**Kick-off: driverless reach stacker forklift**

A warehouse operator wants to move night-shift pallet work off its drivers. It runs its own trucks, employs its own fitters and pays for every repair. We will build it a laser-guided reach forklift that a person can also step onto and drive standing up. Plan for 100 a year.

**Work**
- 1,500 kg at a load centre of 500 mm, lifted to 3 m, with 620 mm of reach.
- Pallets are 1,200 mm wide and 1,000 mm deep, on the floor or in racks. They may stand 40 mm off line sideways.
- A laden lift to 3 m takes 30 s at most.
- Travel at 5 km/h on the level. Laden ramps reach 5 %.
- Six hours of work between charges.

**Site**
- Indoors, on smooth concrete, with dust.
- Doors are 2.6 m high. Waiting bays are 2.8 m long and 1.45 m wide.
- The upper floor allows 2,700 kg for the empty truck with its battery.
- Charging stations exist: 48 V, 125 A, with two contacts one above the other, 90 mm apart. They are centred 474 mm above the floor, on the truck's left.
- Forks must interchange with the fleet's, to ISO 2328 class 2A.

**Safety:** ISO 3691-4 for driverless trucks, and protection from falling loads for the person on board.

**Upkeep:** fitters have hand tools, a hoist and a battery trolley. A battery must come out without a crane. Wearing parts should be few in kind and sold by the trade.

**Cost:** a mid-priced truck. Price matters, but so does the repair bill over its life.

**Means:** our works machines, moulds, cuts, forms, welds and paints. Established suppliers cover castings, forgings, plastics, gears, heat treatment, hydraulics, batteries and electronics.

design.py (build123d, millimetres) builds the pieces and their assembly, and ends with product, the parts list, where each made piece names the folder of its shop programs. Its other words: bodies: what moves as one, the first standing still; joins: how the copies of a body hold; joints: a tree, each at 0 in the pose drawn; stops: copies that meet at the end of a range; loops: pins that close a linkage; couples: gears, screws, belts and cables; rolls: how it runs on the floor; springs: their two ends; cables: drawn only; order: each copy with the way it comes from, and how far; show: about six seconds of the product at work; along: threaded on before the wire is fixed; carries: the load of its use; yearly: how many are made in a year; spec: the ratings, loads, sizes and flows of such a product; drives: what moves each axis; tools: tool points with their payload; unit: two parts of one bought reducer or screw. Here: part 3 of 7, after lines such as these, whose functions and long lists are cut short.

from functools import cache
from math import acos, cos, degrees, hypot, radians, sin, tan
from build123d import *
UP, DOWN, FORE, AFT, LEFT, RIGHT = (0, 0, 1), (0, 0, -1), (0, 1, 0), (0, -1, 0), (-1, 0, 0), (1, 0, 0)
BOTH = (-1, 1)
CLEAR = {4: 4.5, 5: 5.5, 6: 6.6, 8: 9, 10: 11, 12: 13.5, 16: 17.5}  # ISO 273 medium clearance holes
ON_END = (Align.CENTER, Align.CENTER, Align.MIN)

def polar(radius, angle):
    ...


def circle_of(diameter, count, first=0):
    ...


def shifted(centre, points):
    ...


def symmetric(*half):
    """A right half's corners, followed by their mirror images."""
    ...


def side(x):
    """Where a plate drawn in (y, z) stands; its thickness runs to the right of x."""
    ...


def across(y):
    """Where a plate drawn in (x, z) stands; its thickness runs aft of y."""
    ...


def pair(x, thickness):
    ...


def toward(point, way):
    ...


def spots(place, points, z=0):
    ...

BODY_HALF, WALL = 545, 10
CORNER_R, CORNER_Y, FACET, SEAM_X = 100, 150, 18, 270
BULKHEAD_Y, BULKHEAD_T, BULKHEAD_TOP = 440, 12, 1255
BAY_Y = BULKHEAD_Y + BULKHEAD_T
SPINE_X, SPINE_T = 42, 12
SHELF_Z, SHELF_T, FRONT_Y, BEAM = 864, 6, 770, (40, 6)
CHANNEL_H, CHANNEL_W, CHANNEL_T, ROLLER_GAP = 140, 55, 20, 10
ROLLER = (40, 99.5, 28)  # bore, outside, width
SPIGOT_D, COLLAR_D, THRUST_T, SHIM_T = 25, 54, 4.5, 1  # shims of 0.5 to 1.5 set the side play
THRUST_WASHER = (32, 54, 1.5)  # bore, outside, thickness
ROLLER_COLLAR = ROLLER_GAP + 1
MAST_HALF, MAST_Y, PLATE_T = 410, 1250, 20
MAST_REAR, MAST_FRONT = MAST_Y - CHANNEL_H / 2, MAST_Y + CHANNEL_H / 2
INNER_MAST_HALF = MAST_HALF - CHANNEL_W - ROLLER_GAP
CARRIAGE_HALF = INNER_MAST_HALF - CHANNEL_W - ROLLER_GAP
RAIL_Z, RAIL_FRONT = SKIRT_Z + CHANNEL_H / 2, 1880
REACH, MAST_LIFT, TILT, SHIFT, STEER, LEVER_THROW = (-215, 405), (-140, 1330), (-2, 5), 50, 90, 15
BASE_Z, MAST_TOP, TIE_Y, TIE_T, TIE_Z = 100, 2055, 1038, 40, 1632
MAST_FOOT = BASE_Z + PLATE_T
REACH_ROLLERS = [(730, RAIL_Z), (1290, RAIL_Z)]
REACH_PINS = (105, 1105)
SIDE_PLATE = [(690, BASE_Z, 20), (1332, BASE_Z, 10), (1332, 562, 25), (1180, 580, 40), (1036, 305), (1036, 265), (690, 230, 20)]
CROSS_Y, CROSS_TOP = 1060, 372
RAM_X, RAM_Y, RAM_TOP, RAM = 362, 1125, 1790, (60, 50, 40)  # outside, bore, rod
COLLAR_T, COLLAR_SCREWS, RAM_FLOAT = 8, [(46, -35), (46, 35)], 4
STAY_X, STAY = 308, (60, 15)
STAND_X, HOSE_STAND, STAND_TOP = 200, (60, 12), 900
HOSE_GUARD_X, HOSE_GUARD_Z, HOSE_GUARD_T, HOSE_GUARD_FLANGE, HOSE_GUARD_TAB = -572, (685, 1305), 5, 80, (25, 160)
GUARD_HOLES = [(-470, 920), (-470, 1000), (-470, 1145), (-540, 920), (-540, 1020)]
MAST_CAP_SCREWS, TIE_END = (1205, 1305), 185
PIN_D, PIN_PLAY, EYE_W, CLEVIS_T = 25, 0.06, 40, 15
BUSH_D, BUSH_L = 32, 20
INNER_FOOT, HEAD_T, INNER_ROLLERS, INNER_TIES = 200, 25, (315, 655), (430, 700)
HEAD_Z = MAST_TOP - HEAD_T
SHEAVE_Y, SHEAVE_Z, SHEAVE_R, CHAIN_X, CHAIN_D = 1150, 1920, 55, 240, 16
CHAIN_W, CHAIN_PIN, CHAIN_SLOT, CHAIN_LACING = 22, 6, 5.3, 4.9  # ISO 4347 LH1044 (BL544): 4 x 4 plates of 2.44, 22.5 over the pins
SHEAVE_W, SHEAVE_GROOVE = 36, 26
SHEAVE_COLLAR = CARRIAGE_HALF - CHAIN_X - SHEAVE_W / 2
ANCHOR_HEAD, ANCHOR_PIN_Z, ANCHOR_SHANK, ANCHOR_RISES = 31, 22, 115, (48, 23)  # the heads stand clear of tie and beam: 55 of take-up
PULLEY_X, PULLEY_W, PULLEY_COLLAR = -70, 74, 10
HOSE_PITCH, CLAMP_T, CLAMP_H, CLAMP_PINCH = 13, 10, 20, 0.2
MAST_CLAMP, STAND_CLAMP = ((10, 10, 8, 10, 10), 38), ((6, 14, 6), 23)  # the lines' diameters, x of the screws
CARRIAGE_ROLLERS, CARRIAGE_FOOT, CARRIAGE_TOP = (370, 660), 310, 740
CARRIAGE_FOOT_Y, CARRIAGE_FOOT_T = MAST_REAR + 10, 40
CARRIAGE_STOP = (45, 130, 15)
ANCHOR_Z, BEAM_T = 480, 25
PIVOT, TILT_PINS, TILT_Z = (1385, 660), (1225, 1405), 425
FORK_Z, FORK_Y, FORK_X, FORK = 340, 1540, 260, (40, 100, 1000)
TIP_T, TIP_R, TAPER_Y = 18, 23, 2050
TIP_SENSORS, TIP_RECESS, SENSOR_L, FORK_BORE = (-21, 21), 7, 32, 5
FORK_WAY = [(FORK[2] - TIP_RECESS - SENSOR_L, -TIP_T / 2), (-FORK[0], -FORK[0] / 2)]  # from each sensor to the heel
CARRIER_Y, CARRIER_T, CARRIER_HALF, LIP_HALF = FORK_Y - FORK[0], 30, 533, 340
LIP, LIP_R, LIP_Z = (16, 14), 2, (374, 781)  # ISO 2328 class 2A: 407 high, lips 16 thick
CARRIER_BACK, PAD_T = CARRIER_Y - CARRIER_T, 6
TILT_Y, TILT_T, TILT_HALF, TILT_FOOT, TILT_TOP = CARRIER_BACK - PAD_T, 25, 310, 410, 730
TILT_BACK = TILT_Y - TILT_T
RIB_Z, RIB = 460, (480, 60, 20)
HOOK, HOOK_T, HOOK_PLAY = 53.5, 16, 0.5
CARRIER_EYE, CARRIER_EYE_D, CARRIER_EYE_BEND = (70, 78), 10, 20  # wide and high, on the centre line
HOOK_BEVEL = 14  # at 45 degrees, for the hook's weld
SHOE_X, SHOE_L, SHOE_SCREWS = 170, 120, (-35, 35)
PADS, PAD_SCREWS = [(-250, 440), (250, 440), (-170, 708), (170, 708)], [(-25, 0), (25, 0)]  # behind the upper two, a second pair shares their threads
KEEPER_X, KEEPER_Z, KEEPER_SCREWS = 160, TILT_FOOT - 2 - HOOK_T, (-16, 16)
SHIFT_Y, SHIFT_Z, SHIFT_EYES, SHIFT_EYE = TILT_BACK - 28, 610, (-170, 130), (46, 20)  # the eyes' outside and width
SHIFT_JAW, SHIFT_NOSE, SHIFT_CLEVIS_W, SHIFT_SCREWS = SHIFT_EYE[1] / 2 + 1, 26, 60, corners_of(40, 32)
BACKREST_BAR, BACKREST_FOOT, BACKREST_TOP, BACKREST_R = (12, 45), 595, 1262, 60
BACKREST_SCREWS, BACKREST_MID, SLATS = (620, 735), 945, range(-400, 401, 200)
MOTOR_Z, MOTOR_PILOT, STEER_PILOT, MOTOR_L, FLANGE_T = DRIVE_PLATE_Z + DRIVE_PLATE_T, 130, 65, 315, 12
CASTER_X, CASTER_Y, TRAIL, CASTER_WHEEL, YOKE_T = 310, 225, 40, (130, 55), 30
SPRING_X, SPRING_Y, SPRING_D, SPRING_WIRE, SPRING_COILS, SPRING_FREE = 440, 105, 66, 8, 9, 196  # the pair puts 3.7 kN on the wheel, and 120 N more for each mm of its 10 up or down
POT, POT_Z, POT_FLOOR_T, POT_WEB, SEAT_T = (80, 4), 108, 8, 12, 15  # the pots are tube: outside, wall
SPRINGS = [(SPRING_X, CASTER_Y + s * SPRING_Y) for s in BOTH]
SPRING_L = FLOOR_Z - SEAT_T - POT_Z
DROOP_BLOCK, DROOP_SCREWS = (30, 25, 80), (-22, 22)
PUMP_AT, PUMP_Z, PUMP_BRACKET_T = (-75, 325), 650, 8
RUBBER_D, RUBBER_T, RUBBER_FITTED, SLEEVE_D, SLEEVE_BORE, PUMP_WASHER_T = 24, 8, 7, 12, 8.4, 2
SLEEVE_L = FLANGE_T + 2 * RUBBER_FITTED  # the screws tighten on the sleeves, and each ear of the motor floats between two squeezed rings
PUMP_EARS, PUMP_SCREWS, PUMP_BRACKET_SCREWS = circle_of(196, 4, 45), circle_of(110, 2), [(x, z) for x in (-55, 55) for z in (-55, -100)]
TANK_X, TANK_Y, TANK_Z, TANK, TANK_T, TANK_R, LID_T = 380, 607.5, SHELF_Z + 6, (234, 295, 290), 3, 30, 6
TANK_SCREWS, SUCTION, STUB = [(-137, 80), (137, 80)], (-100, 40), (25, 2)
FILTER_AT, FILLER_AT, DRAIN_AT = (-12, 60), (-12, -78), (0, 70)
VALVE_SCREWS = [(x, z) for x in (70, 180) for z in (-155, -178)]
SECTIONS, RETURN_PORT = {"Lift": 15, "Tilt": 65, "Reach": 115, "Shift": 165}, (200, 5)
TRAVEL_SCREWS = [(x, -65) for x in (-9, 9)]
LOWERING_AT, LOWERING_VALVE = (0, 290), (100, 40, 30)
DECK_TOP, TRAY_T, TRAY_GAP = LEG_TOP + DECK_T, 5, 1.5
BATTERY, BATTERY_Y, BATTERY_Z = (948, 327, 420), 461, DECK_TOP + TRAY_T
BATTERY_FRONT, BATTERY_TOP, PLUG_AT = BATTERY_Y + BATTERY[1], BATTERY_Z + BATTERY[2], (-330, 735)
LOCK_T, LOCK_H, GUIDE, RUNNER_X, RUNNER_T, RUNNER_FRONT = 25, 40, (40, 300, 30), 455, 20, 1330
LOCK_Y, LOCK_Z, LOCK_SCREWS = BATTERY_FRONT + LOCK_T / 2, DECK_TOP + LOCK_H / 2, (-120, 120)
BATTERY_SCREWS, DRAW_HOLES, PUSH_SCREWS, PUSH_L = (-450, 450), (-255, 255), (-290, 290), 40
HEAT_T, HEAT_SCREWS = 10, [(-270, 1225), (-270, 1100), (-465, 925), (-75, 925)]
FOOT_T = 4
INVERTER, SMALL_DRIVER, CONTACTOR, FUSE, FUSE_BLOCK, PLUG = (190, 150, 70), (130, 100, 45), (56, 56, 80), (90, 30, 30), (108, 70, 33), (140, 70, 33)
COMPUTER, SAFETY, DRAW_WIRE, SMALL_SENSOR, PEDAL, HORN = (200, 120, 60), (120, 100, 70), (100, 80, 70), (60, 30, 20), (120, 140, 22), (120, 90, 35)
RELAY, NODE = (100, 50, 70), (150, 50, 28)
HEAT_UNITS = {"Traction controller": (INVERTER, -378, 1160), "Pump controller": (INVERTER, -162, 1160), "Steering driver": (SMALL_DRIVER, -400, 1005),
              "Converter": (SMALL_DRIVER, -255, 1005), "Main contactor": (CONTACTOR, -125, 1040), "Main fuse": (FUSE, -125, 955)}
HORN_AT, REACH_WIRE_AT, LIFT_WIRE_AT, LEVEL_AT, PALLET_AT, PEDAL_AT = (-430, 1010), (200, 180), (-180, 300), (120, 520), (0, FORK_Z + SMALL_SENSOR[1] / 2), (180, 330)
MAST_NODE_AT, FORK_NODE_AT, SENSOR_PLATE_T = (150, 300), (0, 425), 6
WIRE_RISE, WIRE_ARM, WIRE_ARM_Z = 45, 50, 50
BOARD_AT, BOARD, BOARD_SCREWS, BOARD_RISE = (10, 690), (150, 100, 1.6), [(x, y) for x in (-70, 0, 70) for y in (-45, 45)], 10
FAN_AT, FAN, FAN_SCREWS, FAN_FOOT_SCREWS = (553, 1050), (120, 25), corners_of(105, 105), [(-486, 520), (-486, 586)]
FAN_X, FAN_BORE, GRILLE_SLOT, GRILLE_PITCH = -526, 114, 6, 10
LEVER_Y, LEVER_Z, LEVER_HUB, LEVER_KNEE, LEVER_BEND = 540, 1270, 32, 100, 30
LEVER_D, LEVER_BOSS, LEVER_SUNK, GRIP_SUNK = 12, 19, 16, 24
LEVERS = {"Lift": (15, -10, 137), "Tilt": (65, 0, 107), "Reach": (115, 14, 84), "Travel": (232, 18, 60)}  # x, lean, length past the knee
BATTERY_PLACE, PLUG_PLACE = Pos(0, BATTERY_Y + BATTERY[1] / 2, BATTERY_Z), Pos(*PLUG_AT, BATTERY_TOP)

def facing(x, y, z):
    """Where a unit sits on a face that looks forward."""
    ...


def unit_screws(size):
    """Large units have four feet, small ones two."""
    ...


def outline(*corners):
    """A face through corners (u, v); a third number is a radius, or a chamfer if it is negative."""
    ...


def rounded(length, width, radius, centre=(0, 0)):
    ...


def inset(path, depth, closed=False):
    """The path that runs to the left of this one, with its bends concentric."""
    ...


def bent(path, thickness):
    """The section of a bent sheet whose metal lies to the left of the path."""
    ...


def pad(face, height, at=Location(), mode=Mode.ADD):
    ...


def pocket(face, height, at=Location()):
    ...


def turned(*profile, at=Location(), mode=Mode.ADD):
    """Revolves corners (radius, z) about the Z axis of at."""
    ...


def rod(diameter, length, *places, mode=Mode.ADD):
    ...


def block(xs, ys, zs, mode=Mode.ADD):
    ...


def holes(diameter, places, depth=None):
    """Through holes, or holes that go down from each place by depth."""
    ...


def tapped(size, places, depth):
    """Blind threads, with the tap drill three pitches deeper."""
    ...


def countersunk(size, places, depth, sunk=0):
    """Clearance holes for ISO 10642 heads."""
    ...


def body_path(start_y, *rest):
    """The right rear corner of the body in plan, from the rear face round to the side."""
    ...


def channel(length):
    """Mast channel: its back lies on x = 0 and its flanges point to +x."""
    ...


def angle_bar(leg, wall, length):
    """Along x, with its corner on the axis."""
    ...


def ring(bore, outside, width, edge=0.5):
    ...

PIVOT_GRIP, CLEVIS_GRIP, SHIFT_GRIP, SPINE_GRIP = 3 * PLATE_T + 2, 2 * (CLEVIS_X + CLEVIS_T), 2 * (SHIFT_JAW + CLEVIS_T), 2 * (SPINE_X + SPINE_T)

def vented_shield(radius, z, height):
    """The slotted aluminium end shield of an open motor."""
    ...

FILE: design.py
@cache
def make_caster_race():
    length = CASTER_WHEEL[1] + 2
    with BuildPart() as part:
        turned((PIN_D / 2, 0), (17, 0), (17, 12), (20, 12), (20, 45), (17, 45), (17, length), (PIN_D / 2, length))
    return part.part


@cache
def make_spring_seat():
    """Welded along the right panel and round its corner."""
    _, knee, front = inset(body_path(SPRINGS[1][1] + 50), WALL)
    rear, = shifted(knee, [polar(-145, FACET)])
    with BuildPart() as part:
        pad(outline(rear, knee, front, (rear[0], front[1], 10)), SEAT_T)
        holes(SPIGOT_D, SPRINGS)
    return part.part


@cache
def make_spring_guide():
    """Centres a spring under the seat."""
    r, spigot, height = SPRING_D / 2 - SPRING_WIRE - 2, SPIGOT_D / 2 - 0.1, 20
    with BuildPart() as part:
        turned((0, -10), (spigot, -10, -1), (spigot, 0), (r, 0), (r, height, -3), (0, height))
    return part.part


@cache
def make_caster_spring():
    return ring(SPRING_D - 2 * SPRING_WIRE, SPRING_D, SPRING_L, 0)


@cache
def make_droop_block():
    wide, high, length = DROOP_BLOCK
    with BuildPart() as part:
        block((-wide, 0), (-length / 2, length / 2), (-high, 0))
        holes(8, [toward((0, y, -high / 2), RIGHT) for y in DROOP_SCREWS])
    return part.part


# ---------------------------------------------------------------- reach carriage and outer mast


def stub(collar, seat_length):
    """Welded by its collar; a thrust cap is let into its end."""
    seat, spigot, end = ROLLER[0] / 2, SPIGOT_D / 2 - 0.1, collar + seat_length
    with BuildPart() as part:
        turned((0, -15), (spigot, -15, -1), (spigot, 0), (COLLAR_D / 2, 0), (COLLAR_D / 2, collar, -1), (seat, collar), (seat, end, -1), (10, end), (10, end - 5), (0, end - 5))
        tapped(8, [Pos(0, 0, end - 5)], 14)
    return part.part


@cache
def make_roller_stub():
    return stub(ROLLER_COLLAR, ROLLER[2])


@cache
def make_sheave_stub():
    return stub(SHEAVE_COLLAR, SHEAVE_W)


@cache
def make_pulley_stub():
    return stub(PULLEY_COLLAR - 0.5, PULLEY_W + 1)


@cache
def make_thrust_washer():
    return ring(*THRUST_WASHER, 0.2)


@cache
def make_thrust_cap():
    """The bronze washer lies round its boss, and stands 0.5 proud of boss and screw."""
    boss, seat = THRUST_WASHER[0] / 2 - 0.1, THRUST_T - THRUST_WASHER[2]
    with BuildPart() as part:
        turned((0, -4), (9.9, -4, -0.5), (9.9, 0), (COLLAR_D / 2, 0), (COLLAR_D / 2, seat), (boss, seat), (boss, THRUST_T - 0.5), (0, THRUST_T - 0.5))
        countersunk(8, [Pos(0, 0, THRUST_T)], THRUST_T + 4, sunk=0.5)
    return part.part


@cache
def make_thrust_shim():
    return ring(20.5, COLLAR_D, SHIM_T, 0)


@cache
def make_mast_roller():
    bore, outside, width = ROLLER
    with BuildPart() as part:
        turned((bore / 2, 0, -0.5), (28, 0), (28, 1), (38, 1), (38, 0), (outside / 2, 0, 1), (outside / 2, width, 1), (38, width), (38, width - 1), (28, width - 1), (28, width), (bore / 2, width, -0.5))
    return part.part


@cache
def make_reach_side_plate():
    with BuildPart() as part:
        pad(outline(*SIDE_PLATE), PLATE_T)
        holes(SPIGOT_D, REACH_ROLLERS)
        tapped(4, [toward((SIDE_PLATE[1][0], z, PLATE_T / 2), RIGHT) for z in (330, 350)], 10)
    return part.part


@cache
def make_mast_base():
    inside = MAST_HALF - CHANNEL_W - 3
    with BuildPart() as part:
        pad(outline(*symmetric((MAST_HALF, 900), (MAST_HALF, MAST_FRONT + 10), (inside, MAST_FRONT + 10), (inside, MAST_REAR - 25, 8))), PLATE_T)
        holes(CLEAR[12], [(s * RAM_X, RAM_Y) for s in BOTH])
    return part.part


@cache
def make_mast_cross_plate():
    with BuildPart() as part:
        pad(outline(*symmetric((MAST_HALF, MAST_FOOT), (MAST_HALF, 320), (MAST_HALF - 50, CROSS_TOP, 20))), PLATE_T)
        pocket(outline((-45, MAST_FOOT), (45, MAST_FOOT), (45, RAIL_Z + 45, 40), (-45, RAIL_Z + 45, 40)), PLATE_T)
        holes(6, [*shifted(LIFT_WIRE_AT, unit_screws(DRAW_WIRE)), *shifted(LOWERING_AT, unit_screws(LOWERING_VALVE)), *shifted(MAST_NODE_AT, unit_screws(NODE)), REACH_WIRE_AT])
        holes(CLEAR[10], [(x, LOCK_Z) for x in DRAW_HOLES])
        holes(12, [(x, LOCK_Z) for x in PUSH_SCREWS])
    return part.part


def clamp_screws(clamp, y, z):
    """Places on a face that looks forward."""
    return [facing(s * clamp[1], y, z) for s in BOTH]


def clamp_half(clamp):
    """Two of these close round the lines, so that no hose end has to pass a hole."""
    lines, screw_x = clamp
    with BuildPart() as part:
        block((-screw_x - 7, screw_x + 7), (0, CLAMP_T), (0, CLAMP_H))
        for k, d in enumerate(lines):
            rod(d - CLAMP_PINCH, CLAMP_H, (HOSE_PITCH * (k - len(lines) // 2), 0), mode=Mode.SUBTRACT)
        holes(CLEAR[6], clamp_screws(clamp, CLAMP_T, CLAMP_H / 2))
    return part.part


@cache
def make_mast_clamp():
    return clamp_half(MAST_CLAMP)


@cache
def make_stand_clamp():
    return clamp_half(STAND_CLAMP)


@cache
def make_hose_stand():
    """Holds the lift hose's loop well above the gap between cross plate and battery."""
    height = STAND_TOP - CROSS_TOP
    with BuildPart() as part:
        Box(*HOSE_STAND, height, align=ON_END)
        holes(6, clamp_screws(STAND_CLAMP, HOSE_STAND[1] / 2, height - CLAMP_H))
    return part.part


@cache
def make_reach_lug():
    y = REACH_PINS[1]
    with BuildPart() as part:
        pad(outline((y - 32, MAST_FOOT), (y + 45, MAST_FOOT), (y + 32, RAIL_Z + 30, 25), (y - 32, RAIL_Z + 30, 25)), CLEVIS_T)
        holes(PIN_D, [(y, RAIL_Z)])
    return part.part


@cache
def make_outer_upright():
    with BuildPart() as part:
        channel(MAST_TOP - MAST_FOOT)
    return part.part


def mast_tie(s):
    """Steadies a ram and holds a chain's anchor; the left one reaches on to the hose clamp."""
    out, bar, line = MAST_HALF + PLATE_T, TIE_Y + 40, SHEAVE_Y - SHEAVE_R
    seat, tip = line - CLAMP_T, -PULLEY_X - MAST_CLAMP[1] - 9
    corners = [(out, TIE_Y, 30), (out, MAST_FRONT + 10), (MAST_HALF, MAST_FRONT + 10), (MAST_HALF, MAST_REAR), (MAST_HALF - CHANNEL_W, MAST_REAR), (INNER_MAST_HALF, MAST_REAR - 10), (324, MAST_REAR - 10), (305, RAM_Y + 5), (305, bar, 10),
               (CHAIN_X + 32, bar), (CHAIN_X + 22, line + 23, 12), (CHAIN_X - 22, line + 23, 12), (CHAIN_X - 32, bar)]
    end = [(TIE_END, bar, 8), (TIE_END, TIE_Y, 15)] if s > 0 else [(TIE_END, bar), (TIE_END - 60, seat), (tip, seat), (tip, seat - 22, 8), (TIE_END, TIE_Y)]
    with BuildPart() as part:
        pad(outline(*((s * x, *rest) for x, *rest in corners + end)), TIE_T)
        holes(RAM[0] + 2 * RAM_FLOAT + 4, [(s * RAM_X, RAM_Y)])
        holes(CLEAR[16], [(s * CHAIN_X, line)])
        tapped(8, [Pos(s * (RAM_X + x), RAM_Y + y, TIE_T) for x, y in COLLAR_SCREWS], 16)
        if s < 0:
            tapped(6, [Pos(PULLEY_X, 0) * at for at in clamp_screws(MAST_CLAMP, seat, TIE_T / 2)], 13)
    return part.part


@cache
def make_left_mast_tie():
    return mast_tie(-1)


@cache
def make_right_mast_tie():
    return mast_tie(1)


@cache
def make_ram_collar():
    """Centred on the ram's barrel, and screwed down on the tie. The rollers' play moves the barrel 2 here, so it floats and the ram does not guide the mast:
    its gland takes 0.2 kN from the side. The collar only keeps the extended ram from bowing."""
    with BuildPart() as part:
        pad(outline((-44, -44, 35), (58, -47, 8), (58, 47, 8), (-44, 44, 35)), COLLAR_T)
        holes(RAM[0] + 2 * RAM_FLOAT, [(0, 0)])
        holes(CLEAR[8], COLLAR_SCREWS)
    return part.part


@cache
def make_top_tie():
    out = MAST_HALF + PLATE_T
    with BuildPart() as part:
        pad(outline(*symmetric((out, TIE_Y, 30), (out, TIE_Y + 50), (MAST_HALF - 10, TIE_Y + 50), (MAST_HALF - 20, TIE_Y + 40))), TIE_T)
    return part.part


@cache
def make_mast_stay():
    with BuildPart() as part:
        Box(*STAY, MAST_TOP - TIE_Z - 2 * TIE_T, align=ON_END)
    return part.part


@cache
def make_mast_gusset():
    rear, front = TIE_Y + 50, MAST_FRONT + 5
    with BuildPart() as part:
        pad(outline((rear, MAST_TOP), (rear, MAST_TOP - 85), (1135, 1955, 120), (1205, 1872), (front, 1872, 8), (front, MAST_TOP)), PLATE_T)
        holes(44, [(1280, 2005)])
        holes(20, [(1235, 2020)])
        tapped(8, [toward((y, MAST_TOP, PLATE_T / 2), FORE) for y in MAST_CAP_SCREWS], 13)
    return part.part


@cache
def make_mast_cap():
    """Closes the outer upright; the inner mast's top roller ends under it."""
    with BuildPart() as part:
        pad(rounded(CHANNEL_W + PLATE_T, CHANNEL_H, 6, (PLATE_T / 2 - (CHANNEL_W + PLATE_T) / 2, 0)), 10)
        holes(CLEAR[8], [(0, s * (MAST_CAP_SCREWS[1] - MAST_CAP_SCREWS[0]) / 2) for s in BOTH])
    return part.part


@cache
def make_hose_guard():
    """On the left upright's back; its flange points forward, and runs on aft as a tab at the top."""
    x, (low, high), t, (tab, tab_h) = HOSE_GUARD_X, HOSE_GUARD_Z, HOSE_GUARD_T, HOSE_GUARD_TAB
    rear = MAST_REAR - t
    with BuildPart() as part:
        pad(bent([(x, rear + HOSE_GUARD_FLANGE), (x, rear, 2 * t), (CHANNEL_W - MAST_HALF, rear)], t), high - low, Pos(0, 0, low))
        block((x, x + tab + 3 * t), (rear, rear + 2 * t), (high - tab_h - t, high), Mode.SUBTRACT)
        block((x, x + t), (rear - tab, rear + 2 * t), (high - tab_h, high))
        holes(9, [facing(u, MAST_REAR, z) for u, z in GUARD_HOLES], t)
    return part.part


@cache
def make_load_sensor():
    with BuildPart() as part:
        pad(rounded(PLATE_T, 36, 3), 36)
        holes(CLEAR[4], [(0, s * 10) for s in BOTH])
        holes(8, [(0, s * 10, 36) for s in BOTH], 24)
    return part.part


def barrel(outside, bore, rod_d, foot, room, top):
    """A cylinder's barrel along z, with the piston's room from room[0] to room[1]."""
    turned((0, foot), (outside / 2, foot, -2), (outside / 2, top, -2), (rod_d / 2 + 0.05, top), (rod_d / 2 + 0.05, room[1]), (bore / 2, room[1]), (bore / 2, room[0]), (0, room[0]))


def piston(bore, rod_d, foot, length, top):
    turned((0, foot), (bore / 2 - 0.05, foot), (bore / 2 - 0.05, foot + length), (rod_d / 2, foot + length), (rod_d / 2, top), (0, top))


def eye(z, outside, width, bore, neck):
    """A cylinder's eye about x at height z, with a neck that reaches to z + neck."""
    rod(outside, width, toward((-width / 2, 0, z), RIGHT))
    block((-min(width, EYE_W) / 2, min(width, EYE_W) / 2), (-outside / 3, outside / 3), (z, z + neck))
    holes(bore, [toward((width / 2, 0, z), RIGHT)], width)


@cache
def make_ram_barrel():
    """Its gland has a bleed screw."""
    r, top = RAM[0] / 2, RAM_TOP - MAST_FOOT
    with BuildPart() as part:
        barrel(*RAM, 0, (30, 90 + MAST_LIFT[1] - MAST_LIFT[0]), top)
        turned((r - 3, top - 45), (r + 3, top - 45, -1), (r + 3, top - 6, -1), (r - 3, top - 6))
        rod(12, 14, toward((-r, 0, top - 25), LEFT))
        rod(12, 24, mode=Mode.SUBTRACT)
    return part.part


@cache
def make_ram_rod():
    top = HEAD_Z - MAST_FOOT
    with BuildPart() as part:
        piston(*RAM[1:], 30 - MAST_LIFT[0], 60, top)
        holes(12, [(0, 0, top)], 30)
    return part.part


@cache
def make_reach_barrel():
    with BuildPart() as part:
        barrel(75, 63, 35, 27, (37, 87 + REACH[1] - REACH[0]), 733)
        eye(0, 50, 2 * SPINE_X - 2, PIN_D + 0.04, 28)
    return part.part


@cache
def make_reach_rod():
    end = REACH_PINS[1] - REACH_PINS[0]
    with BuildPart() as part:
        piston(63, 35, 37 - REACH[0], 50, end - 20)
        eye(end, 50, EYE_W, PIN_D + 0.04, -30)
    return part.part


# ---------------------------------------------------------------- inner mast


@cache
def make_inner_upright():
    with BuildPart() as part:
        channel(MAST_TOP - INNER_FOOT)
        holes(SPIGOT_D, [toward((0, 0, z - INNER_FOOT), LEFT) for z in INNER_ROLLERS], CHANNEL_T)
    return part.part


@cache
def make_carriage_stop():
    """Welded over an upright's end, to web and both flanges (ISO 3691-1). However short the chains are set,
    the upper rollers meet it inside their track, 15 before the anchors would reach the sheaves."""
    with BuildPart() as part:
        Box(*CARRIAGE_STOP, align=ON_END)
    return part.part


@cache
def make_inner_tie():
    with BuildPart() as part:
        block((-315, 315), (-PLATE_T, 0), (0, 100))
        tapped(6, [toward((LIFT_WIRE_AT[0], -PLATE_T, WIRE_ARM_Z), AFT)], 10)
    return part.part


@cache
def make_mast_head():
    """Welded behind the uprights; the rams lift it."""
    half = INNER_MAST_HALF
    with BuildPart() as part:
        pad(outline(*symmetric((RAM_X + 33, RAM_Y - 33, 20), (RAM_X + 33, RAM_Y + 33, 20), (half, MAST_REAR - 8), (half, MAST_REAR))), HEAD_T)
        countersunk(12, [Pos(s * RAM_X, RAM_Y, HEAD_T) for s in BOTH], HEAD_T)
    return part.part


@cache
def make_sheave_bracket():
    with BuildPart() as part:
        pad(outline((RAM_Y - 30, HEAD_Z), (RAM_Y - 30, 1780, 10), (MAST_REAR, 1780), (MAST_REAR, HEAD_Z)), PLATE_T)
        holes(SPIGOT_D, [(SHEAVE_Y, SHEAVE_Z)])
    return part.part


@cache
def make_sheave_race():
    bore, width = ROLLER[0], SHEAVE_W
    with BuildPart() as part:
        turned((bore / 2, 0, -0.5), (28, 0), (28, 8), (32, 8), (32, width - 8), (28, width - 8), (28, width), (bore / 2, width, -0.5))
    return part.part


@cache
def make_chain_sheave():
    width, tread, flange, side_w = SHEAVE_W, SHEAVE_R - CHAIN_D / 2, SHEAVE_R + 7, (SHEAVE_W - SHEAVE_GROOVE) / 2
    with BuildPart() as part:
        turned((28.1, 1), (flange, 1, 1), (flange, side_w), (tread, side_w), (tread, width - side_w), (flange, width - side_w), (flange, width - 1, 1),
               (28.1, width - 1), (28.1, width - 7.9), (32.1, width - 7.9), (32.1, 7.9), (28.1, 7.9))
    return part.part


@cache
def make_hose_pulley():
    bore, tread, flange = ROLLER[0] / 2 + 0.15, SHEAVE_R - 5, SHEAVE_R + 7
    with BuildPart() as part:
        turned((bore, 0, -0.5), (flange, 0, -0.5), (flange, 4), (tread, 4), (tread, PULLEY_W - 4), (flange, PULLEY_W - 4), (flange, PULLEY_W, -0.5), (bore, PULLEY_W, -0.5))
    return part.part


@cache
def make_chain_anchor():
    """Its two slots take the chain's inner pairs of plates."""
    with BuildPart() as part:
        pad(outline((-12, 0), (12, 0), (8, ANCHOR_HEAD, 7), (-8, ANCHOR_HEAD, 7)), CHAIN_W, side(-CHAIN_W / 2))
        turned((0, 0), (8, 0), (8, -ANCHOR_SHANK, -1), (0, -ANCHOR_SHANK))
        for s in BOTH:
            block((s * CHAIN_LACING - CHAIN_SLOT / 2, s * CHAIN_LACING + CHAIN_SLOT / 2), (-12, 12), (ANCHOR_PIN_Z - 10, ANCHOR_HEAD), Mode.SUBTRACT)
        holes(CHAIN_PIN, [toward((CHAIN_W / 2, 0, ANCHOR_PIN_Z), RIGHT)])
    return part.part


# ---------------------------------------------------------------- lift carriage, tilt frame, carrier, forks


@cache
def make_roller_plate():
    y, z = PIVOT
    rear, heel, foot = MAST_Y - 32, CARRIAGE_FOOT_Y - 5, CARRIAGE_FOOT + CARRIAGE_FOOT_T
    with BuildPart() as part:
        pad(outline((heel, CARRIAGE_FOOT), (1330, CARRIAGE_FOOT, 10), (1330, 540, 40), (y + 36, z - 40, 30), (y + 36, z + 32, 35), (MAST_FRONT + 5, CARRIAGE_TOP, 10), (rear, CARRIAGE_TOP, 10),
                    (rear, foot + 60, 40), (heel, foot + 15, 10)), PLATE_T)
        holes(SPIGOT_D, [(MAST_Y, height) for height in CARRIAGE_ROLLERS])
        holes(BUSH_D, [PIVOT])
    return part.part


BEAM_HALF = CARRIAGE_HALF - PLATE_T


@cache
def make_carriage_foot():
    """The tilt cylinder's thrust twists it; its ends are welded to the roller plates over their whole width."""
    with BuildPart() as part:
        block((-BEAM_HALF, BEAM_HALF), (CARRIAGE_FOOT_Y, MAST_FRONT), (0, CARRIAGE_FOOT_T))
    return part.part


@cache
def make_anchor_beam():
    line = SHEAVE_Y + SHEAVE_R
    with BuildPart() as part:
        pad(outline(*symmetric((BEAM_HALF, MAST_REAR + 5, 5), (BEAM_HALF, MAST_Y + 15))), BEAM_T)
        pocket(rounded(2 * MAST_CLAMP[1] + 28, 60, 5, (PULLEY_X, line + CLAMP_T - 30)), BEAM_T)
        holes(CLEAR[16], [(s * CHAIN_X, line) for s in BOTH])
        tapped(6, [toward((PULLEY_X + s * MAST_CLAMP[1], line + CLAMP_T, BEAM_T / 2), AFT) for s in BOTH], 13)
    return part.part


@cache
def make_carriage_top():
    with BuildPart() as part:
        block((-BEAM_HALF, BEAM_HALF), (-PLATE_T, 0), (-100, 0))
    return part.part


@cache
def make_tilt_anchor():
    y, foot = TILT_PINS[0], CARRIAGE_FOOT + CARRIAGE_FOOT_T
    with BuildPart() as part:
        pad(outline((CARRIAGE_FOOT_Y, foot), (MAST_FRONT - 15, foot), (MAST_FRONT - 15, foot + 20), (y + 28, foot + 25, 15), (y + 28, TILT_Z + 28, 25), (y - 28, TILT_Z + 28, 25)), CLEVIS_T)
        holes(PIN_D, [(y, TILT_Z)])
    return part.part


def tilt_stroke(angle):
    """How much longer the tilt cylinder is at this tilt."""
    y, z = TILT_PINS[1] - PIVOT[0], TILT_Z - PIVOT[1]
    c, s = polar(1, angle)
    return hypot(PIVOT[0] + y * c - z * s - TILT_PINS[0], PIVOT[1] + y * s + z * c - TILT_Z) - (TILT_PINS[1] - TILT_PINS[0])


@cache
def make_tilt_barrel():
    with BuildPart() as part:
        barrel(95, 80, 40, 33, (55 + tilt_stroke(TILT[0]), 80 + tilt_stroke(TILT[1])), 127)
        eye(0, 52, EYE_W, PIN_D + 0.04, 34)
    return part.part


@cache
def make_tilt_rod():
    end = TILT_PINS[1] - TILT_PINS[0]
    with BuildPart() as part:
        piston(80, 40, 55, 25, end - 20)
        eye(end, 52, EYE_W, PIN_D + 0.04, -24)
    return part.part


@cache
def make_tilt_plate():
    with BuildPart() as part:
        pad(outline(*symmetric((TILT_HALF, TILT_FOOT, 15), (TILT_HALF, TILT_TOP, 15))), TILT_T)
        pocket(rounded(SHIFT_CLEVIS_W + 2 * SHIFT + 14, SHIFT_GRIP + 14, 12, (SHIFT_EYES[1], SHIFT_Z)), TILT_T)
        holes(6, [point for centre in PADS for point in shifted(centre, PAD_SCREWS)] + shifted(LEVEL_AT, unit_screws(SMALL_SENSOR)))
        tapped(6, [toward((s * SHOE_X + x, TILT_TOP, TILT_T / 2), FORE) for s in BOTH for x in SHOE_SCREWS], 13)
    return part.part


@cache
def make_pivot_lug():
    y, z = PIVOT
    with BuildPart() as part:
        pad(outline((TILT_BACK, z - 100), (TILT_BACK, z + 32), (y - 34, z + 32, 30), (y - 34, z - 30, 30)), PLATE_T)
        holes(BUSH_D, [PIVOT])
    return part.part


@cache
def make_tilt_lug():
    y = TILT_PINS[1]
    with BuildPart() as part:
        pad(outline((TILT_BACK, TILT_FOOT - 13), (TILT_BACK, RIB_Z), (y - 28, RIB_Z, 10), (y - 28, TILT_Z - 28, 25)), CLEVIS_T)
        holes(PIN_D, [(y, TILT_Z)])
    return part.part


@cache
def make_tilt_rib():
    """Spreads the cylinder's push over the tilt plate's width."""
    length, width, height = RIB
    with BuildPart() as part:
        block((-length / 2, length / 2), (-width, 0), (0, height))
    return part.part


@cache
def make_slide_shoe():
    """Sawn from 25 x 6 strip, it lies on the tilt plate's top edge and carries the hook; shoes and pads run greased."""
    with BuildPart() as part:
        pad(rounded(SHOE_L, TILT_T, 0), PAD_T)
        countersunk(6, [Pos(x, 0, PAD_T) for x in SHOE_SCREWS], PAD_T, sunk=0.5)
    return part.part

@cache
def make_slide_pad():
    with BuildPart() as part:
        pad(rounded(80, 40, 0), PAD_T)  # sawn from 40 x 6 strip
        countersunk(6, spots(Location(), PAD_SCREWS, PAD_T), PAD_T, sunk=0.5)
    return part.part


@cache
def make_shift_barrel():
    with BuildPart() as part:
        barrel(50, 40, 22, 32, (42, 72 + 2 * SHIFT), 205)
        eye(0, *SHIFT_EYE, PIN_D + 0.04, 33)
    return part.part


@cache
def make_shift_rod():
    end = SHIFT_EYES[1] - SHIFT_EYES[0]
    with BuildPart() as part:
        piston(40, 22, 42 + SHIFT, 30, end - 32)
        eye(end, *SHIFT_EYE, PIN_D + 0.04, -33)
    return part.part


@cache
def make_shift_lug():
    """A pair on the tilt plate's back takes the cylinder's tail."""
    x, nose = SHIFT_EYES[0], SHIFT_Y - SHIFT_NOSE
    with BuildPart() as part:
        pad(outline((x - 55, TILT_BACK), (x - 24, nose, 22), (x + 28, nose, 22), (x + 28, TILT_BACK)), CLEVIS_T)
        holes(PIN_D, [(x, SHIFT_Y)])
    return part.part


@cache
def make_shift_clevis():
    """Drawn about its pin; it reaches from the carrier through the tilt plate's window."""
    half, foot = SHIFT_CLEVIS_W / 2, CARRIER_BACK - SHIFT_Y
    with BuildPart() as part:
        block((-half, half), (-SHIFT_NOSE, foot), (-SHIFT_GRIP / 2, SHIFT_GRIP / 2))
        block((-half, half), (-SHIFT_NOSE, SHIFT_NOSE), (-SHIFT_JAW, SHIFT_JAW), Mode.SUBTRACT)
        holes(PIN_D, [(0, 0)])
        tapped(10, [facing(x, foot, z) for x, z in SHIFT_SCREWS], 23)
    return part.part


@cache
def make_carrier_plate():
    low, high = LIP_Z[0] + LIP[1], LIP_Z[1] - LIP[1]
    with BuildPart() as part:
        pad(outline(*symmetric((LIP_HALF, low), (LIP_HALF, BACKREST_FOOT, 20), (CARRIER_HALF, BACKREST_FOOT), (CARRIER_HALF, high))), CARRIER_T)
        pocket(rounded(300, 100, 20, (0, 515)), CARRIER_T)
        for s in BOTH:
            pocket(rounded(115, 100, 15, (s * 425, 680)), CARRIER_T)
        tapped(12, [toward((s * CARRIER_HALF, z, CARRIER_T / 2), (s, 0, 0)) for s in BOTH for z in BACKREST_SCREWS], 22)
        countersunk(10, [toward((x, z, 0), DOWN) for x, z in shifted((SHIFT_EYES[1], SHIFT_Z), SHIFT_SCREWS)], CARRIER_T)
        holes(6, shifted(FORK_NODE_AT, unit_screws(NODE)))
        countersunk(8, [toward((s * KEEPER_X + x, KEEPER_Z + HOOK_T / 2, 0), DOWN) for s in BOTH for x in KEEPER_SCREWS], CARRIER_T)
    return part.part


@cache
def make_sensor_plate():
    """Clamped to the carrier under the fork node, it holds the pallet switch just above the blades, where a pallet's deck lies."""
    half, top, foot = NODE[0] / 2 + 3, FORK_NODE_AT[1] + NODE[1] / 2 + 3, FORK_Z - 3
    neck, shoulder = SMALL_SENSOR[0] / 2 + 4, FORK_NODE_AT[1] - NODE[1] / 2 - 3
    with BuildPart() as part:
        pad(outline(*symmetric((neck, foot, 5), (neck, shoulder, 10), (half, shoulder, 5), (half, top, 5))), SENSOR_PLATE_T)
        holes(CLEAR[6], shifted(FORK_NODE_AT, unit_screws(NODE)))
        holes(6, shifted(PALLET_AT, unit_screws(SMALL_SENSOR)))
    return part.part


@cache
def make_carrier_lip():
    """The fork's lock screw drops into one of its holes."""
    with BuildPart() as part:
        pad(rounded(*LIP, LIP_R, (0, LIP[1] / 2)), 2 * LIP_HALF, side(-LIP_HALF))
        holes(CLEAR[10], [(s * (FORK_X - 65 * k), 0) for s in BOTH for k in range(3)])
    return part.part


@cache
def make_shift_hook():
    """Carries the whole load. Its edge is bevelled for a full-penetration weld to the carrier, with an 8 fillet above and a 5 back run below."""
    with BuildPart() as part:
        angle_bar(HOOK, HOOK_T, 2 * (SHOE_X + SHOE_L / 2 + SHIFT))
        chamfer(part.edges().filter_by(Axis.X).group_by(Axis.Z)[-1].sort_by(Axis.Y)[0], HOOK_BEVEL)
    return part.part


def carrier_eye_path():
    wide, high = CARRIER_EYE
    return [(-wide / 2, 0, 0), (-wide / 2, 0, high), (wide / 2, 0, high), (wide / 2, 0, 0)]


@cache
def make_carrier_eye():
    """Welded on the hook; a hoist hangs the carrier on by it."""
    with BuildPart() as part:
        with BuildLine() as path:
            FilletPolyline(*carrier_eye_path(), radius=CARRIER_EYE_BEND)
        with BuildSketch(Plane(carrier_eye_path()[0])):
            Circle(CARRIER_EYE_D / 2)
        sweep(path=path.wire())
    return part.part


@cache
def make_shift_keeper():
    with BuildPart() as part:
        angle_bar(HOOK, HOOK_T, 60)
        tapped(8, [facing(x, HOOK, HOOK_T / 2) for x in KEEPER_SCREWS], 18)
    return part.part


def fork_sensors(depth):
    return [toward((FORK[2] - depth, -TIP_T / 2, FORK[1] / 2 + x), RIGHT) for x in TIP_SENSORS]


@cache
def make_fork():
    """Side view from the inside of the heel. It is forged in one piece, with hooks to ISO 2328 class 2A; the sensors' leads run in bores along the blade's middle."""
    thick, wide, length = FORK
    low, high = (z - FORK_Z for z in LIP_Z)
    slot, back, root = -thick - LIP[0] - 1.5, -thick - 32, LIP_R - 0.5
    start, end = (Vector(*point) for point in FORK_WAY)
    with BuildPart() as part:
        pad(outline((length, 0), (0, 0, 20), (0, high + 24, 15), (back, high + 24, 10), (back, high - 12), (slot, high - 12), (slot, high, root), (-thick, high, root), (-thick, low - HOOK_PLAY, root),
                    (slot, low - HOOK_PLAY, root), (slot, low + 12), (back, low + 12), (back, low - 22, 8), (-thick, low - 22, 4), (-thick, -thick, 46), (TAPER_Y - FORK_Y, -thick), (length, -TIP_T)), wide)
        fillet(part.edges().filter_by(Axis.Y).group_by(Axis.X)[-1], TIP_R)
        holes(10, [toward((-thick - LIP[0] / 2, high + 24, wide / 2), FORE)], 24)
        holes(11, fork_sensors(0), TIP_RECESS)
        holes(8, fork_sensors(TIP_RECESS), SENSOR_L + 4)
        rod(FORK_BORE, (end - start).length, *(toward(start + Vector(0, 0, wide / 2 + x), end - start) for x in TIP_SENSORS), mode=Mode.SUBTRACT)
    return part.part


@cache
def make_tip_sensor():
    with BuildPart() as part:
        turned((0, -SENSOR_L), (4, -SENSOR_L), (4, 0), (5.2, 0), (5.2, 4, -0.4), (3, 4), (3, 3.5), (0, 3.5))
    return part.part


@cache
def make_backrest_frame():
    thick, deep = BACKREST_BAR
    half, r = CARRIER_HALF + thick, BACKREST_R + thick / 2
    with BuildPart() as part:
        pad(bent([(half, BACKREST_FOOT), (half, BACKREST_TOP, r), (-half, BACKREST_TOP, r), (-half, BACKREST_FOOT)], thick), deep)
        holes(CLEAR[12], [toward((half, z, deep - CARRIER_T / 2), RIGHT) for z in BACKREST_SCREWS])
    return part.part


@cache
def make_backrest_bar():
    with BuildPart() as part:
        block((-CARRIER_HALF, CARRIER_HALF), (0, BACKREST_BAR[1]), (0, 8))
    return part.part


@cache
def make_backrest_slat():
    with BuildPart() as part:
        Box(6, 35, BACKREST_TOP - BACKREST_BAR[0] - BACKREST_MID - 8, align=ON_END)
    return part.part


# ---------------------------------------------------------------- hydraulic supply


@cache
def make_pump_bracket():
    wall, t = BULKHEAD_Y - PUMP_AT[1], PUMP_BRACKET_T
    with BuildPart() as part:
        pad(bent([(wall, -120), (wall, 0, t + 10), (-83, 0)], t), 166, side(-83))
        fillet(part.edges().filter_by(Axis.Z).group_by(Axis.Y)[0], 14)
        holes(140, [(0, 0, 0)], t)
        holes(8, PUMP_EARS)
        holes(CLEAR[10], [facing(x, wall, z) for x, z in PUMP_BRACKET_SCREWS], t)
    return part.part


@cache
def make_rubber_ring():
    return ring(SLEEVE_D, RUBBER_D, RUBBER_T, 0)


@cache
def make_pump_sleeve():
    return ring(SLEEVE_BORE, SLEEVE_D, SLEEVE_L, 0.3)


@cache
def make_pump_washer():
    return ring(SLEEVE_BORE, RUBBER_D, PUMP_WASHER_T, 0)


@cache
def make_pump_motor():
    with BuildPart() as part:
        turned((0, 0), (80, 0), (80, 40), (74, 40), (74, 225), (0, 225))
        vented_shield(80, 225, 65)
        for angle in range(45, 360, 90):
            pad(rounded(42, RUBBER_D + 2, 12, (90, 0)), FLANGE_T, Rot(0, 0, angle))
        block((-40, 40), (65, 98), (235, 292))
        holes(SLEEVE_D + 2, PUMP_EARS)
        rod(8, 20, *PUMP_SCREWS, mode=Mode.SUBTRACT)
    return part.part


@cache
def make_gear_pump():
    with BuildPart() as part:
        pad(rounded(128, 44, 18), FLANGE_T, Pos(0, 0, -FLANGE_T))
        pad(rounded(84, 96, 20), 110, Pos(0, 0, -110))
        rod(32, 18, toward((20, -40, -75), AFT))
        rod(24, 18, toward((-20, -40, -75), AFT))
        holes(CLEAR[8], PUMP_SCREWS)
    return part.part


@cache
def make_tank_shell():
    length, width, height = TANK
    with BuildPart() as part:
        pad(bent([(-width / 2, height), (-width / 2, 0, TANK_R), (width / 2, 0, TANK_R), (width / 2, height)], TANK_T), length, side(-length / 2))
        holes(20, spots(Location(), [DRAIN_AT], TANK_T), TANK_T)
    return part.part


def tank_end(*ports):
    _, width, height = TANK
    with BuildPart() as part:
        pad(outline((-width / 2, height), (-width / 2, 0, TANK_R), (width / 2, 0, TANK_R), (width / 2, height)), TANK_T)
        for port in ports:
            holes(STUB[0], [port])
    return part.part


@cache
def make_tank_end():
    return tank_end()


@cache
def make_tank_port_end():
    return tank_end(SUCTION)


@cache
def make_tank_lid():
    with BuildPart() as part:
        pad(rounded(TANK[0] + 2 * TANK_T, TANK[1], 3), LID_T)
        holes(72, [FILTER_AT])
        holes(42, [FILLER_AT])
        holes(6, shifted(FILTER_AT, circle_of(104, 2, 90)) + shifted(FILLER_AT, circle_of(68, 2, 90)))
    return part.part


@cache
def make_tank_foot():
    """Welded tight round the shell's drain hole, it has the plug's thread."""
    with BuildPart() as part:
        pad(rounded(300, 120, 8, (0, 50)), TANK_Z - SHELF_Z)
        holes(CLEAR[6], TANK_SCREWS)
        holes(12, [DRAIN_AT])
    return part.part


@cache
def make_drain_plug():
    with BuildPart() as part:
        turned((0, -8), (6, -8, -0.7), (6, 0), (10, 0), (10, 3), (0, 3))
        hexagon(17, 3, 9)
    return part.part


@cache
def make_suction_stub():
    return ring(STUB[0] - 2 * STUB[1], STUB[0], 70, 0)


@cache
def make_return_filter():
    with BuildPart() as part:
        turned((0, -170), (35, -170, 5), (35, 0), (60, 0), (60, FOOT_T), (43, FOOT_T), (43, 36), (46, 36), (46, 42), (30, 50, 6), (0, 50))
        rod(28, 25, toward((-35, 0, 20), LEFT))
        holes(CLEAR[6], circle_of(104, 2, 90))
    return part.part


@cache
def make_filler_cap():
    with BuildPart() as part:
        turned((0, -60), (20, -60), (20, 0), (42, 0), (42, FOOT_T), (20, FOOT_T), (20, 22), (26, 22), (26, 44, 5), (0, 44))
        rod(5, 100, (0, 0, -160))
        holes(CLEAR[6], circle_of(68, 2, 90))
    return part.part


def lever_housing(x):
    """Takes a lever's hub, and ends its throw."""
    block((x - 18, x + 18), (-30, 30), (-25, 24))
    rod(30.2, 20.2, toward((x - 10.1, 0, 0), RIGHT), mode=Mode.SUBTRACT)
    for lean in (-LEVER_THROW, 0, LEVER_THROW):
        pocket(rounded(LEVER_BOSS + 0.4, LEVER_BOSS, 0), 40, Pos(x, 0, 0) * Rot(lean, 0, 0))


@cache
def make_valve_bank():
    """Drawn about the levers' axis: inlet, four sections with two coils each, and end plate. The side shift has no lever: it is worked from the screen."""
    wall, xs, (port_x, port_y) = BAY_Y - LEVER_Y, list(SECTIONS.values()), RETURN_PORT
    with BuildPart() as part:
        block((xs[0] - 52, xs[-1] + 21), (-50, 45), (-130, -25))
        block((xs[-1], port_x + 12), (-50, port_y), (-130, -25))
        block((45, 205), (wall, wall + 10), (-190, -40))
        block((45, 205), (wall, -50), (-125, -40))
        for name, x in SECTIONS.items():
            rod(38, 52, facing(x, 45, -50), facing(x, 45, -103))
            rod(20, 14, (x, -22, -144), (x, 22, -144))
            if name in LEVERS:
                lever_housing(x)
        rod(26, 14, (xs[0] - 35, 0, -144))
        holes(CLEAR[8], [facing(x, wall + 10, z) for x, z in VALVE_SCREWS], 10)
    return part.part


@cache
def make_travel_control():
    """Drawn about its lever's axis; the lever sets direction and speed."""
    wall = BAY_Y - LEVER_Y
    with BuildPart() as part:
        block((-18, 18), (wall, 30), (-48, -25))
        block((-18, 18), (wall, wall + FOOT_T), (-75, -25))
        lever_housing(0)
        holes(CLEAR[6], [facing(x, wall + FOOT_T, z) for x, z in TRAVEL_SCREWS], FOOT_T)
    return part.part


@cache
def make_lowering_valve():
    """The holding valve's coil stands on top, the pressure transducer in front."""
    with BuildPart() as part:
        unit_case(LOWERING_VALVE)
        rod(26, 45, toward((-10, -LOWERING_VALVE[1] / 2, 16), AFT))
        rod(18, 40, (-20, 0, LOWERING_VALVE[2]))
    return part.part


@cache
def make_lever_hub():
    with BuildPart() as part:
        rod(30, 20, toward((-10, 0, 0), RIGHT))
        rod(LEVER_BOSS, LEVER_HUB)
        holes(LEVER_D, [(0, 0, LEVER_HUB)], LEVER_SUNK)
    return part.part


# ---------------------------------------------------------------- battery and electrics


@cache
def make_battery():
    """Drawn about the middle of its underside: a sealed case with two lifting ears and a terminal box."""
    length, width, height = BATTERY
    plug = BATTERY_PLACE.inverse() * PLUG_PLACE
    with BuildPart() as part:
        Box(*BATTERY, align=ON_END)
        fillet(part.edges().group_by(Axis.Z)[0], 8)
        for at in pair(length / 2 - 6, 6):
            pad(outline((-125, height), (125, height), (115, height + 60, 20), (-115, height + 60, 20)), 6, at)
        holes(36, [toward((length / 2, s * 85, height + 28), RIGHT) for s in BOTH])
        pad(rounded(70, PLUG[1], 6, (PLUG[0] / 2 + 75, 0)), 40, plug)
        holes(6, spots(plug, unit_screws(PLUG)), 12)
        holes(10, [facing(x, width / 2, LOCK_Z - BATTERY_Z) for x in BATTERY_SCREWS], 20)
    return part.part


@cache
def make_battery_guide():
    """On the deck, one on each side of the battery."""
    with BuildPart() as part:
        Box(*GUIDE, align=ON_END)
    return part.part


@cache
def make_battery_tray():
    """Slides on deck and runners; the lock bar is welded to its front edge."""
    rear = BATTERY_Y - TRAY_GAP - TRAY_T
    with BuildPart() as part:
        pad(bent([(rear, LOCK_H), (rear, 0, 2 * TRAY_T), (BATTERY_FRONT, 0)], TRAY_T), BATTERY[0], side(-BATTERY[0] / 2))
    return part.part


@cache
def make_battery_lock():
    """Screwed to battery and deck. To change the battery, the deck's two screws go through the mast's cross plate into the draw holes, and pull the bar
    against the push screws. The reach cylinder draws the tray out to the end of its stroke, with the leads plugged in; then the plug and the
    battery's two screws come off, and it slides sideways onto a trolley. The push screws bring the tray right home."""
    with BuildPart() as part:
        block((-BATTERY[0] / 2, BATTERY[0] / 2), (DECK_TOP, DECK_TOP + LOCK_H), (0, LOCK_T))
        countersunk(10, [toward((x, LOCK_Z, 0), DOWN) for x in BATTERY_SCREWS], LOCK_T)
        holes(10, [(x, LOCK_Z) for x in DRAW_HOLES])
        holes(CLEAR[10], [facing(x, DECK_TOP + LOCK_H, LOCK_T / 2) for x in LOCK_SCREWS])
    return part.part


@cache
def make_heat_plate():
    with BuildPart() as part:
        pad(rounded(420, 335, 8, (-270, 1077.5)), HEAT_T)
        holes(CLEAR[8], HEAT_SCREWS)
        holes(6, [point for size, x, z in HEAT_UNITS.values() for point in shifted((x, z), unit_screws(size))])
    return part.part


def unit_case(size):
    """A bought unit's case on its mounting foot."""
    length, width, height = size
    pad(rounded(length, width, 4), FOOT_T)
    pad(rounded(length - 28, width, 5), height)
    holes(CLEAR[6], unit_screws(size))


@cache
def make_inverter():
    """Five power studs and a 35-way plug."""
    with BuildPart() as part:
        unit_case(INVERTER)
        rod(18, 12, *((x, 45, INVERTER[2]) for x in range(-60, 61, 30)))
        pad(rounded(70, 28, 4, (0, -45)), INVERTER[2] + 16)
    return part.part


@cache
def make_small_driver():
    with BuildPart() as part:
        unit_case(SMALL_DRIVER)
        with Locations(*((x, -12, SMALL_DRIVER[2]) for x in range(-40, 41, 16))):
            Box(6, 76, 24, mode=Mode.SUBTRACT)
        pad(rounded(80, 14, 2, (0, 39)), SMALL_DRIVER[2] + 10)
    return part.part


@cache
def make_contactor():
    with BuildPart() as part:
        unit_case(CONTACTOR)
        rod(12, 12, (0, -16, CONTACTOR[2]), (0, 16, CONTACTOR[2]))
    return part.part


@cache
def make_main_fuse():
    with BuildPart() as part:
        unit_case(FUSE)
        rod(12, 10, (-22, 0, FUSE[2]), (22, 0, FUSE[2]))
    return part.part


@cache
def make_vehicle_computer():
    with BuildPart() as part:
        unit_case(COMPUTER)
        with Locations(*((x, 0, COMPUTER[2]) for x in range(-70, 71, 14))):
            Box(7, COMPUTER[1], 20, mode=Mode.SUBTRACT)
    return part.part


@cache
def make_plain_unit(size):
    with BuildPart() as part:
        unit_case(size)
    return part.part


@cache
def make_horn():
    with BuildPart() as part:
        pad(rounded(HORN[0], 24, 4), FOOT_T)
        turned((0, 0), (HORN[1] / 2, 0), (HORN[1] / 2, 20, 4), (20, HORN[2], 4), (0, HORN[2]))
        holes(CLEAR[6], unit_screws(HORN))
    return part.part


@cache
def make_draw_wire(sideways):
    with BuildPart() as part:
        unit_case(DRAW_WIRE)
        rod(14, 15, toward((0, -DRAW_WIRE[1] / 2, WIRE_RISE), AFT) if sideways else Pos(0, 0, DRAW_WIRE[2]))
    return part.part


@cache
def make_fan_bracket():
    """It covers all four vents, so that the fan draws fresh air; its slots keep fingers out."""
    y, z = FAN_AT
    wall = side(FAN_X - FOOT_T) * Pos(y, z)
    with BuildPart() as part:
        pad(bent([(FAN_X - FOOT_T, z + 100), (FAN_X - FOOT_T, SHELF_Z, 2 * FOOT_T), (-476, SHELF_Z)], FOOT_T), 180, across(y + 90))
        with BuildSketch(Plane(wall)):
            for v in range(-5 * GRILLE_PITCH, 5 * GRILLE_PITCH + 1, GRILLE_PITCH):
                with Locations((0, v)):
                    SlotOverall(round(FAN_BORE * sin(acos(2 * v / FAN_BORE))), GRILLE_SLOT)
        extrude(amount=FOOT_T, mode=Mode.SUBTRACT)
        holes(4, spots(wall, FAN_SCREWS, FOOT_T), FOOT_T)
        holes(CLEAR[6], spots(Location(), FAN_FOOT_SCREWS, SHELF_Z + FOOT_T), FOOT_T)
    return part.part


@cache
def make_fan():
    size, depth = FAN
    with BuildPart() as part:
        pad(rounded(size, size, 6), depth)
        holes(FAN_BORE, [(0, 0)])
        rod(46, depth)
        for angle in range(0, 360, 72):
            pad(rounded(40, 22, 0, (39, 0)), 3, Rot(0, 0, angle) * Pos(0, 0, depth / 2) * Rot(35, 0, 0))
        holes(CLEAR[4], FAN_SCREWS)
    return part.part


@cache
def make_valve_board():
    with BuildPart() as part:
        pad(rounded(*BOARD[:2], 0), BOARD[2])
        holes(4.3, BOARD_SCREWS)
    return part.part


# ---------------------------------------------------------------- standard parts

CAP_HEAD = {4: (7, 3), 5: (8.5, 4), 6: (10, 5), 8: (13, 6), 10: (16, 8), 12: (18, 10), 16: (24, 14)}  # across, key
BUTTON_HEAD = {4: (7.6, 2.2), 5: (9.5, 2.75), 6: (10.5, 3.3), 8: (14, 4.4)}  # across, high
WASHER_T = 1.6
NUT = {"ISO4032 M4": (4, 7, 3.2), "ISO4032 M8": (8, 13, 6.8), "ISO4032 M16": (16, 24, 14.8), "ISO4035 M12": (12, 18, 6), "ISO4035 M12x1": (12, 18, 6),
       "ISO4035 M16": (16, 24, 8), "ISO4035 M20x1": (20, 30, 10)}  # thread, flats, high


def hexagon(flats, low, high, mode=Mode.ADD):
    pad(outline(*circle_of(flats / cos(radians(30)), 6)), high - low, Pos(0, 0, low), mode)


@cache
def make_screw(name):
    standard, size = name.split()
    d, length = (float(number) for number in size.lstrip("M").split("x"))
    shank = [(0, -length), (d / 2, -length, -0.07 * d)]
    with BuildPart() as part:
        if standard == "ISO4762":
            across_head, key = CAP_HEAD[d]
            turned(*shank, (d / 2, 0), (across_head / 2, 0), (across_head / 2, d, -0.08 * d), (0, d))
            hexagon(key, 0.45 * d, d, Mode.SUBTRACT)
        elif standard == "ISO10642":
            turned(*shank, (d / 2, -0.62 * d), (1.12 * d, 0), (0, 0))
            hexagon(CAP_HEAD[d][1] * 0.8, -0.44 * d, 0, Mode.SUBTRACT)
        elif standard == "ISO7380":
            across_head, high = BUTTON_HEAD[d]
            turned(*shank, (d / 2, 0), (across_head / 2, 0), (across_head / 2, 0.15 * high), (0.36 * across_head, 0.8 * high, 0.5 * d), (0.36 * d, high), (0, high))
            hexagon(0.6 * d, 0.4 * high, high, Mode.SUBTRACT)
        elif standard == "ISO4017":
            turned(*shank, (d / 2, 0), (0, 0))
            hexagon(1.5 * d, 0, 0.625 * d)
        else:
            turned((0, -length), (0.4, -length), (d / 2, 0.8 * d - length), (d / 2, 0), (4, 0), (4, 3.4, 1.5), (0, 3.4))
    return part.part


@cache
def make_nut(name):
    d, flats, high = NUT[name]
    with BuildPart() as part:
        hexagon(flats, 0, high)
        holes(d, [(0, 0)])
    return part.part


@cache
def make_spacer_bolt(d, length):
    """Male below, female above."""
    with BuildPart() as part:
        hexagon(CAP_HEAD[d][0], 0, length)
        rod(d, 6, (0, 0, -6))
        holes(d, [(0, 0, length)], min(12, length - 2))
    return part.part


@cache
def make_washer(d):
    return ring(d + 0.4, 2 * d, WASHER_T, 0)


@cache
def make_grommet(diameter, depth):
    """Its flange lies on z = 0."""
    r = diameter / 2
    with BuildPart() as part:
        turned((r - 2, -depth), (r - 0.05, -depth, -0.6), (r - 0.05, 0), (r + 3, 0), (r + 3, 2, 0.8), (r - 2, 2, 0.8))
    return part.part
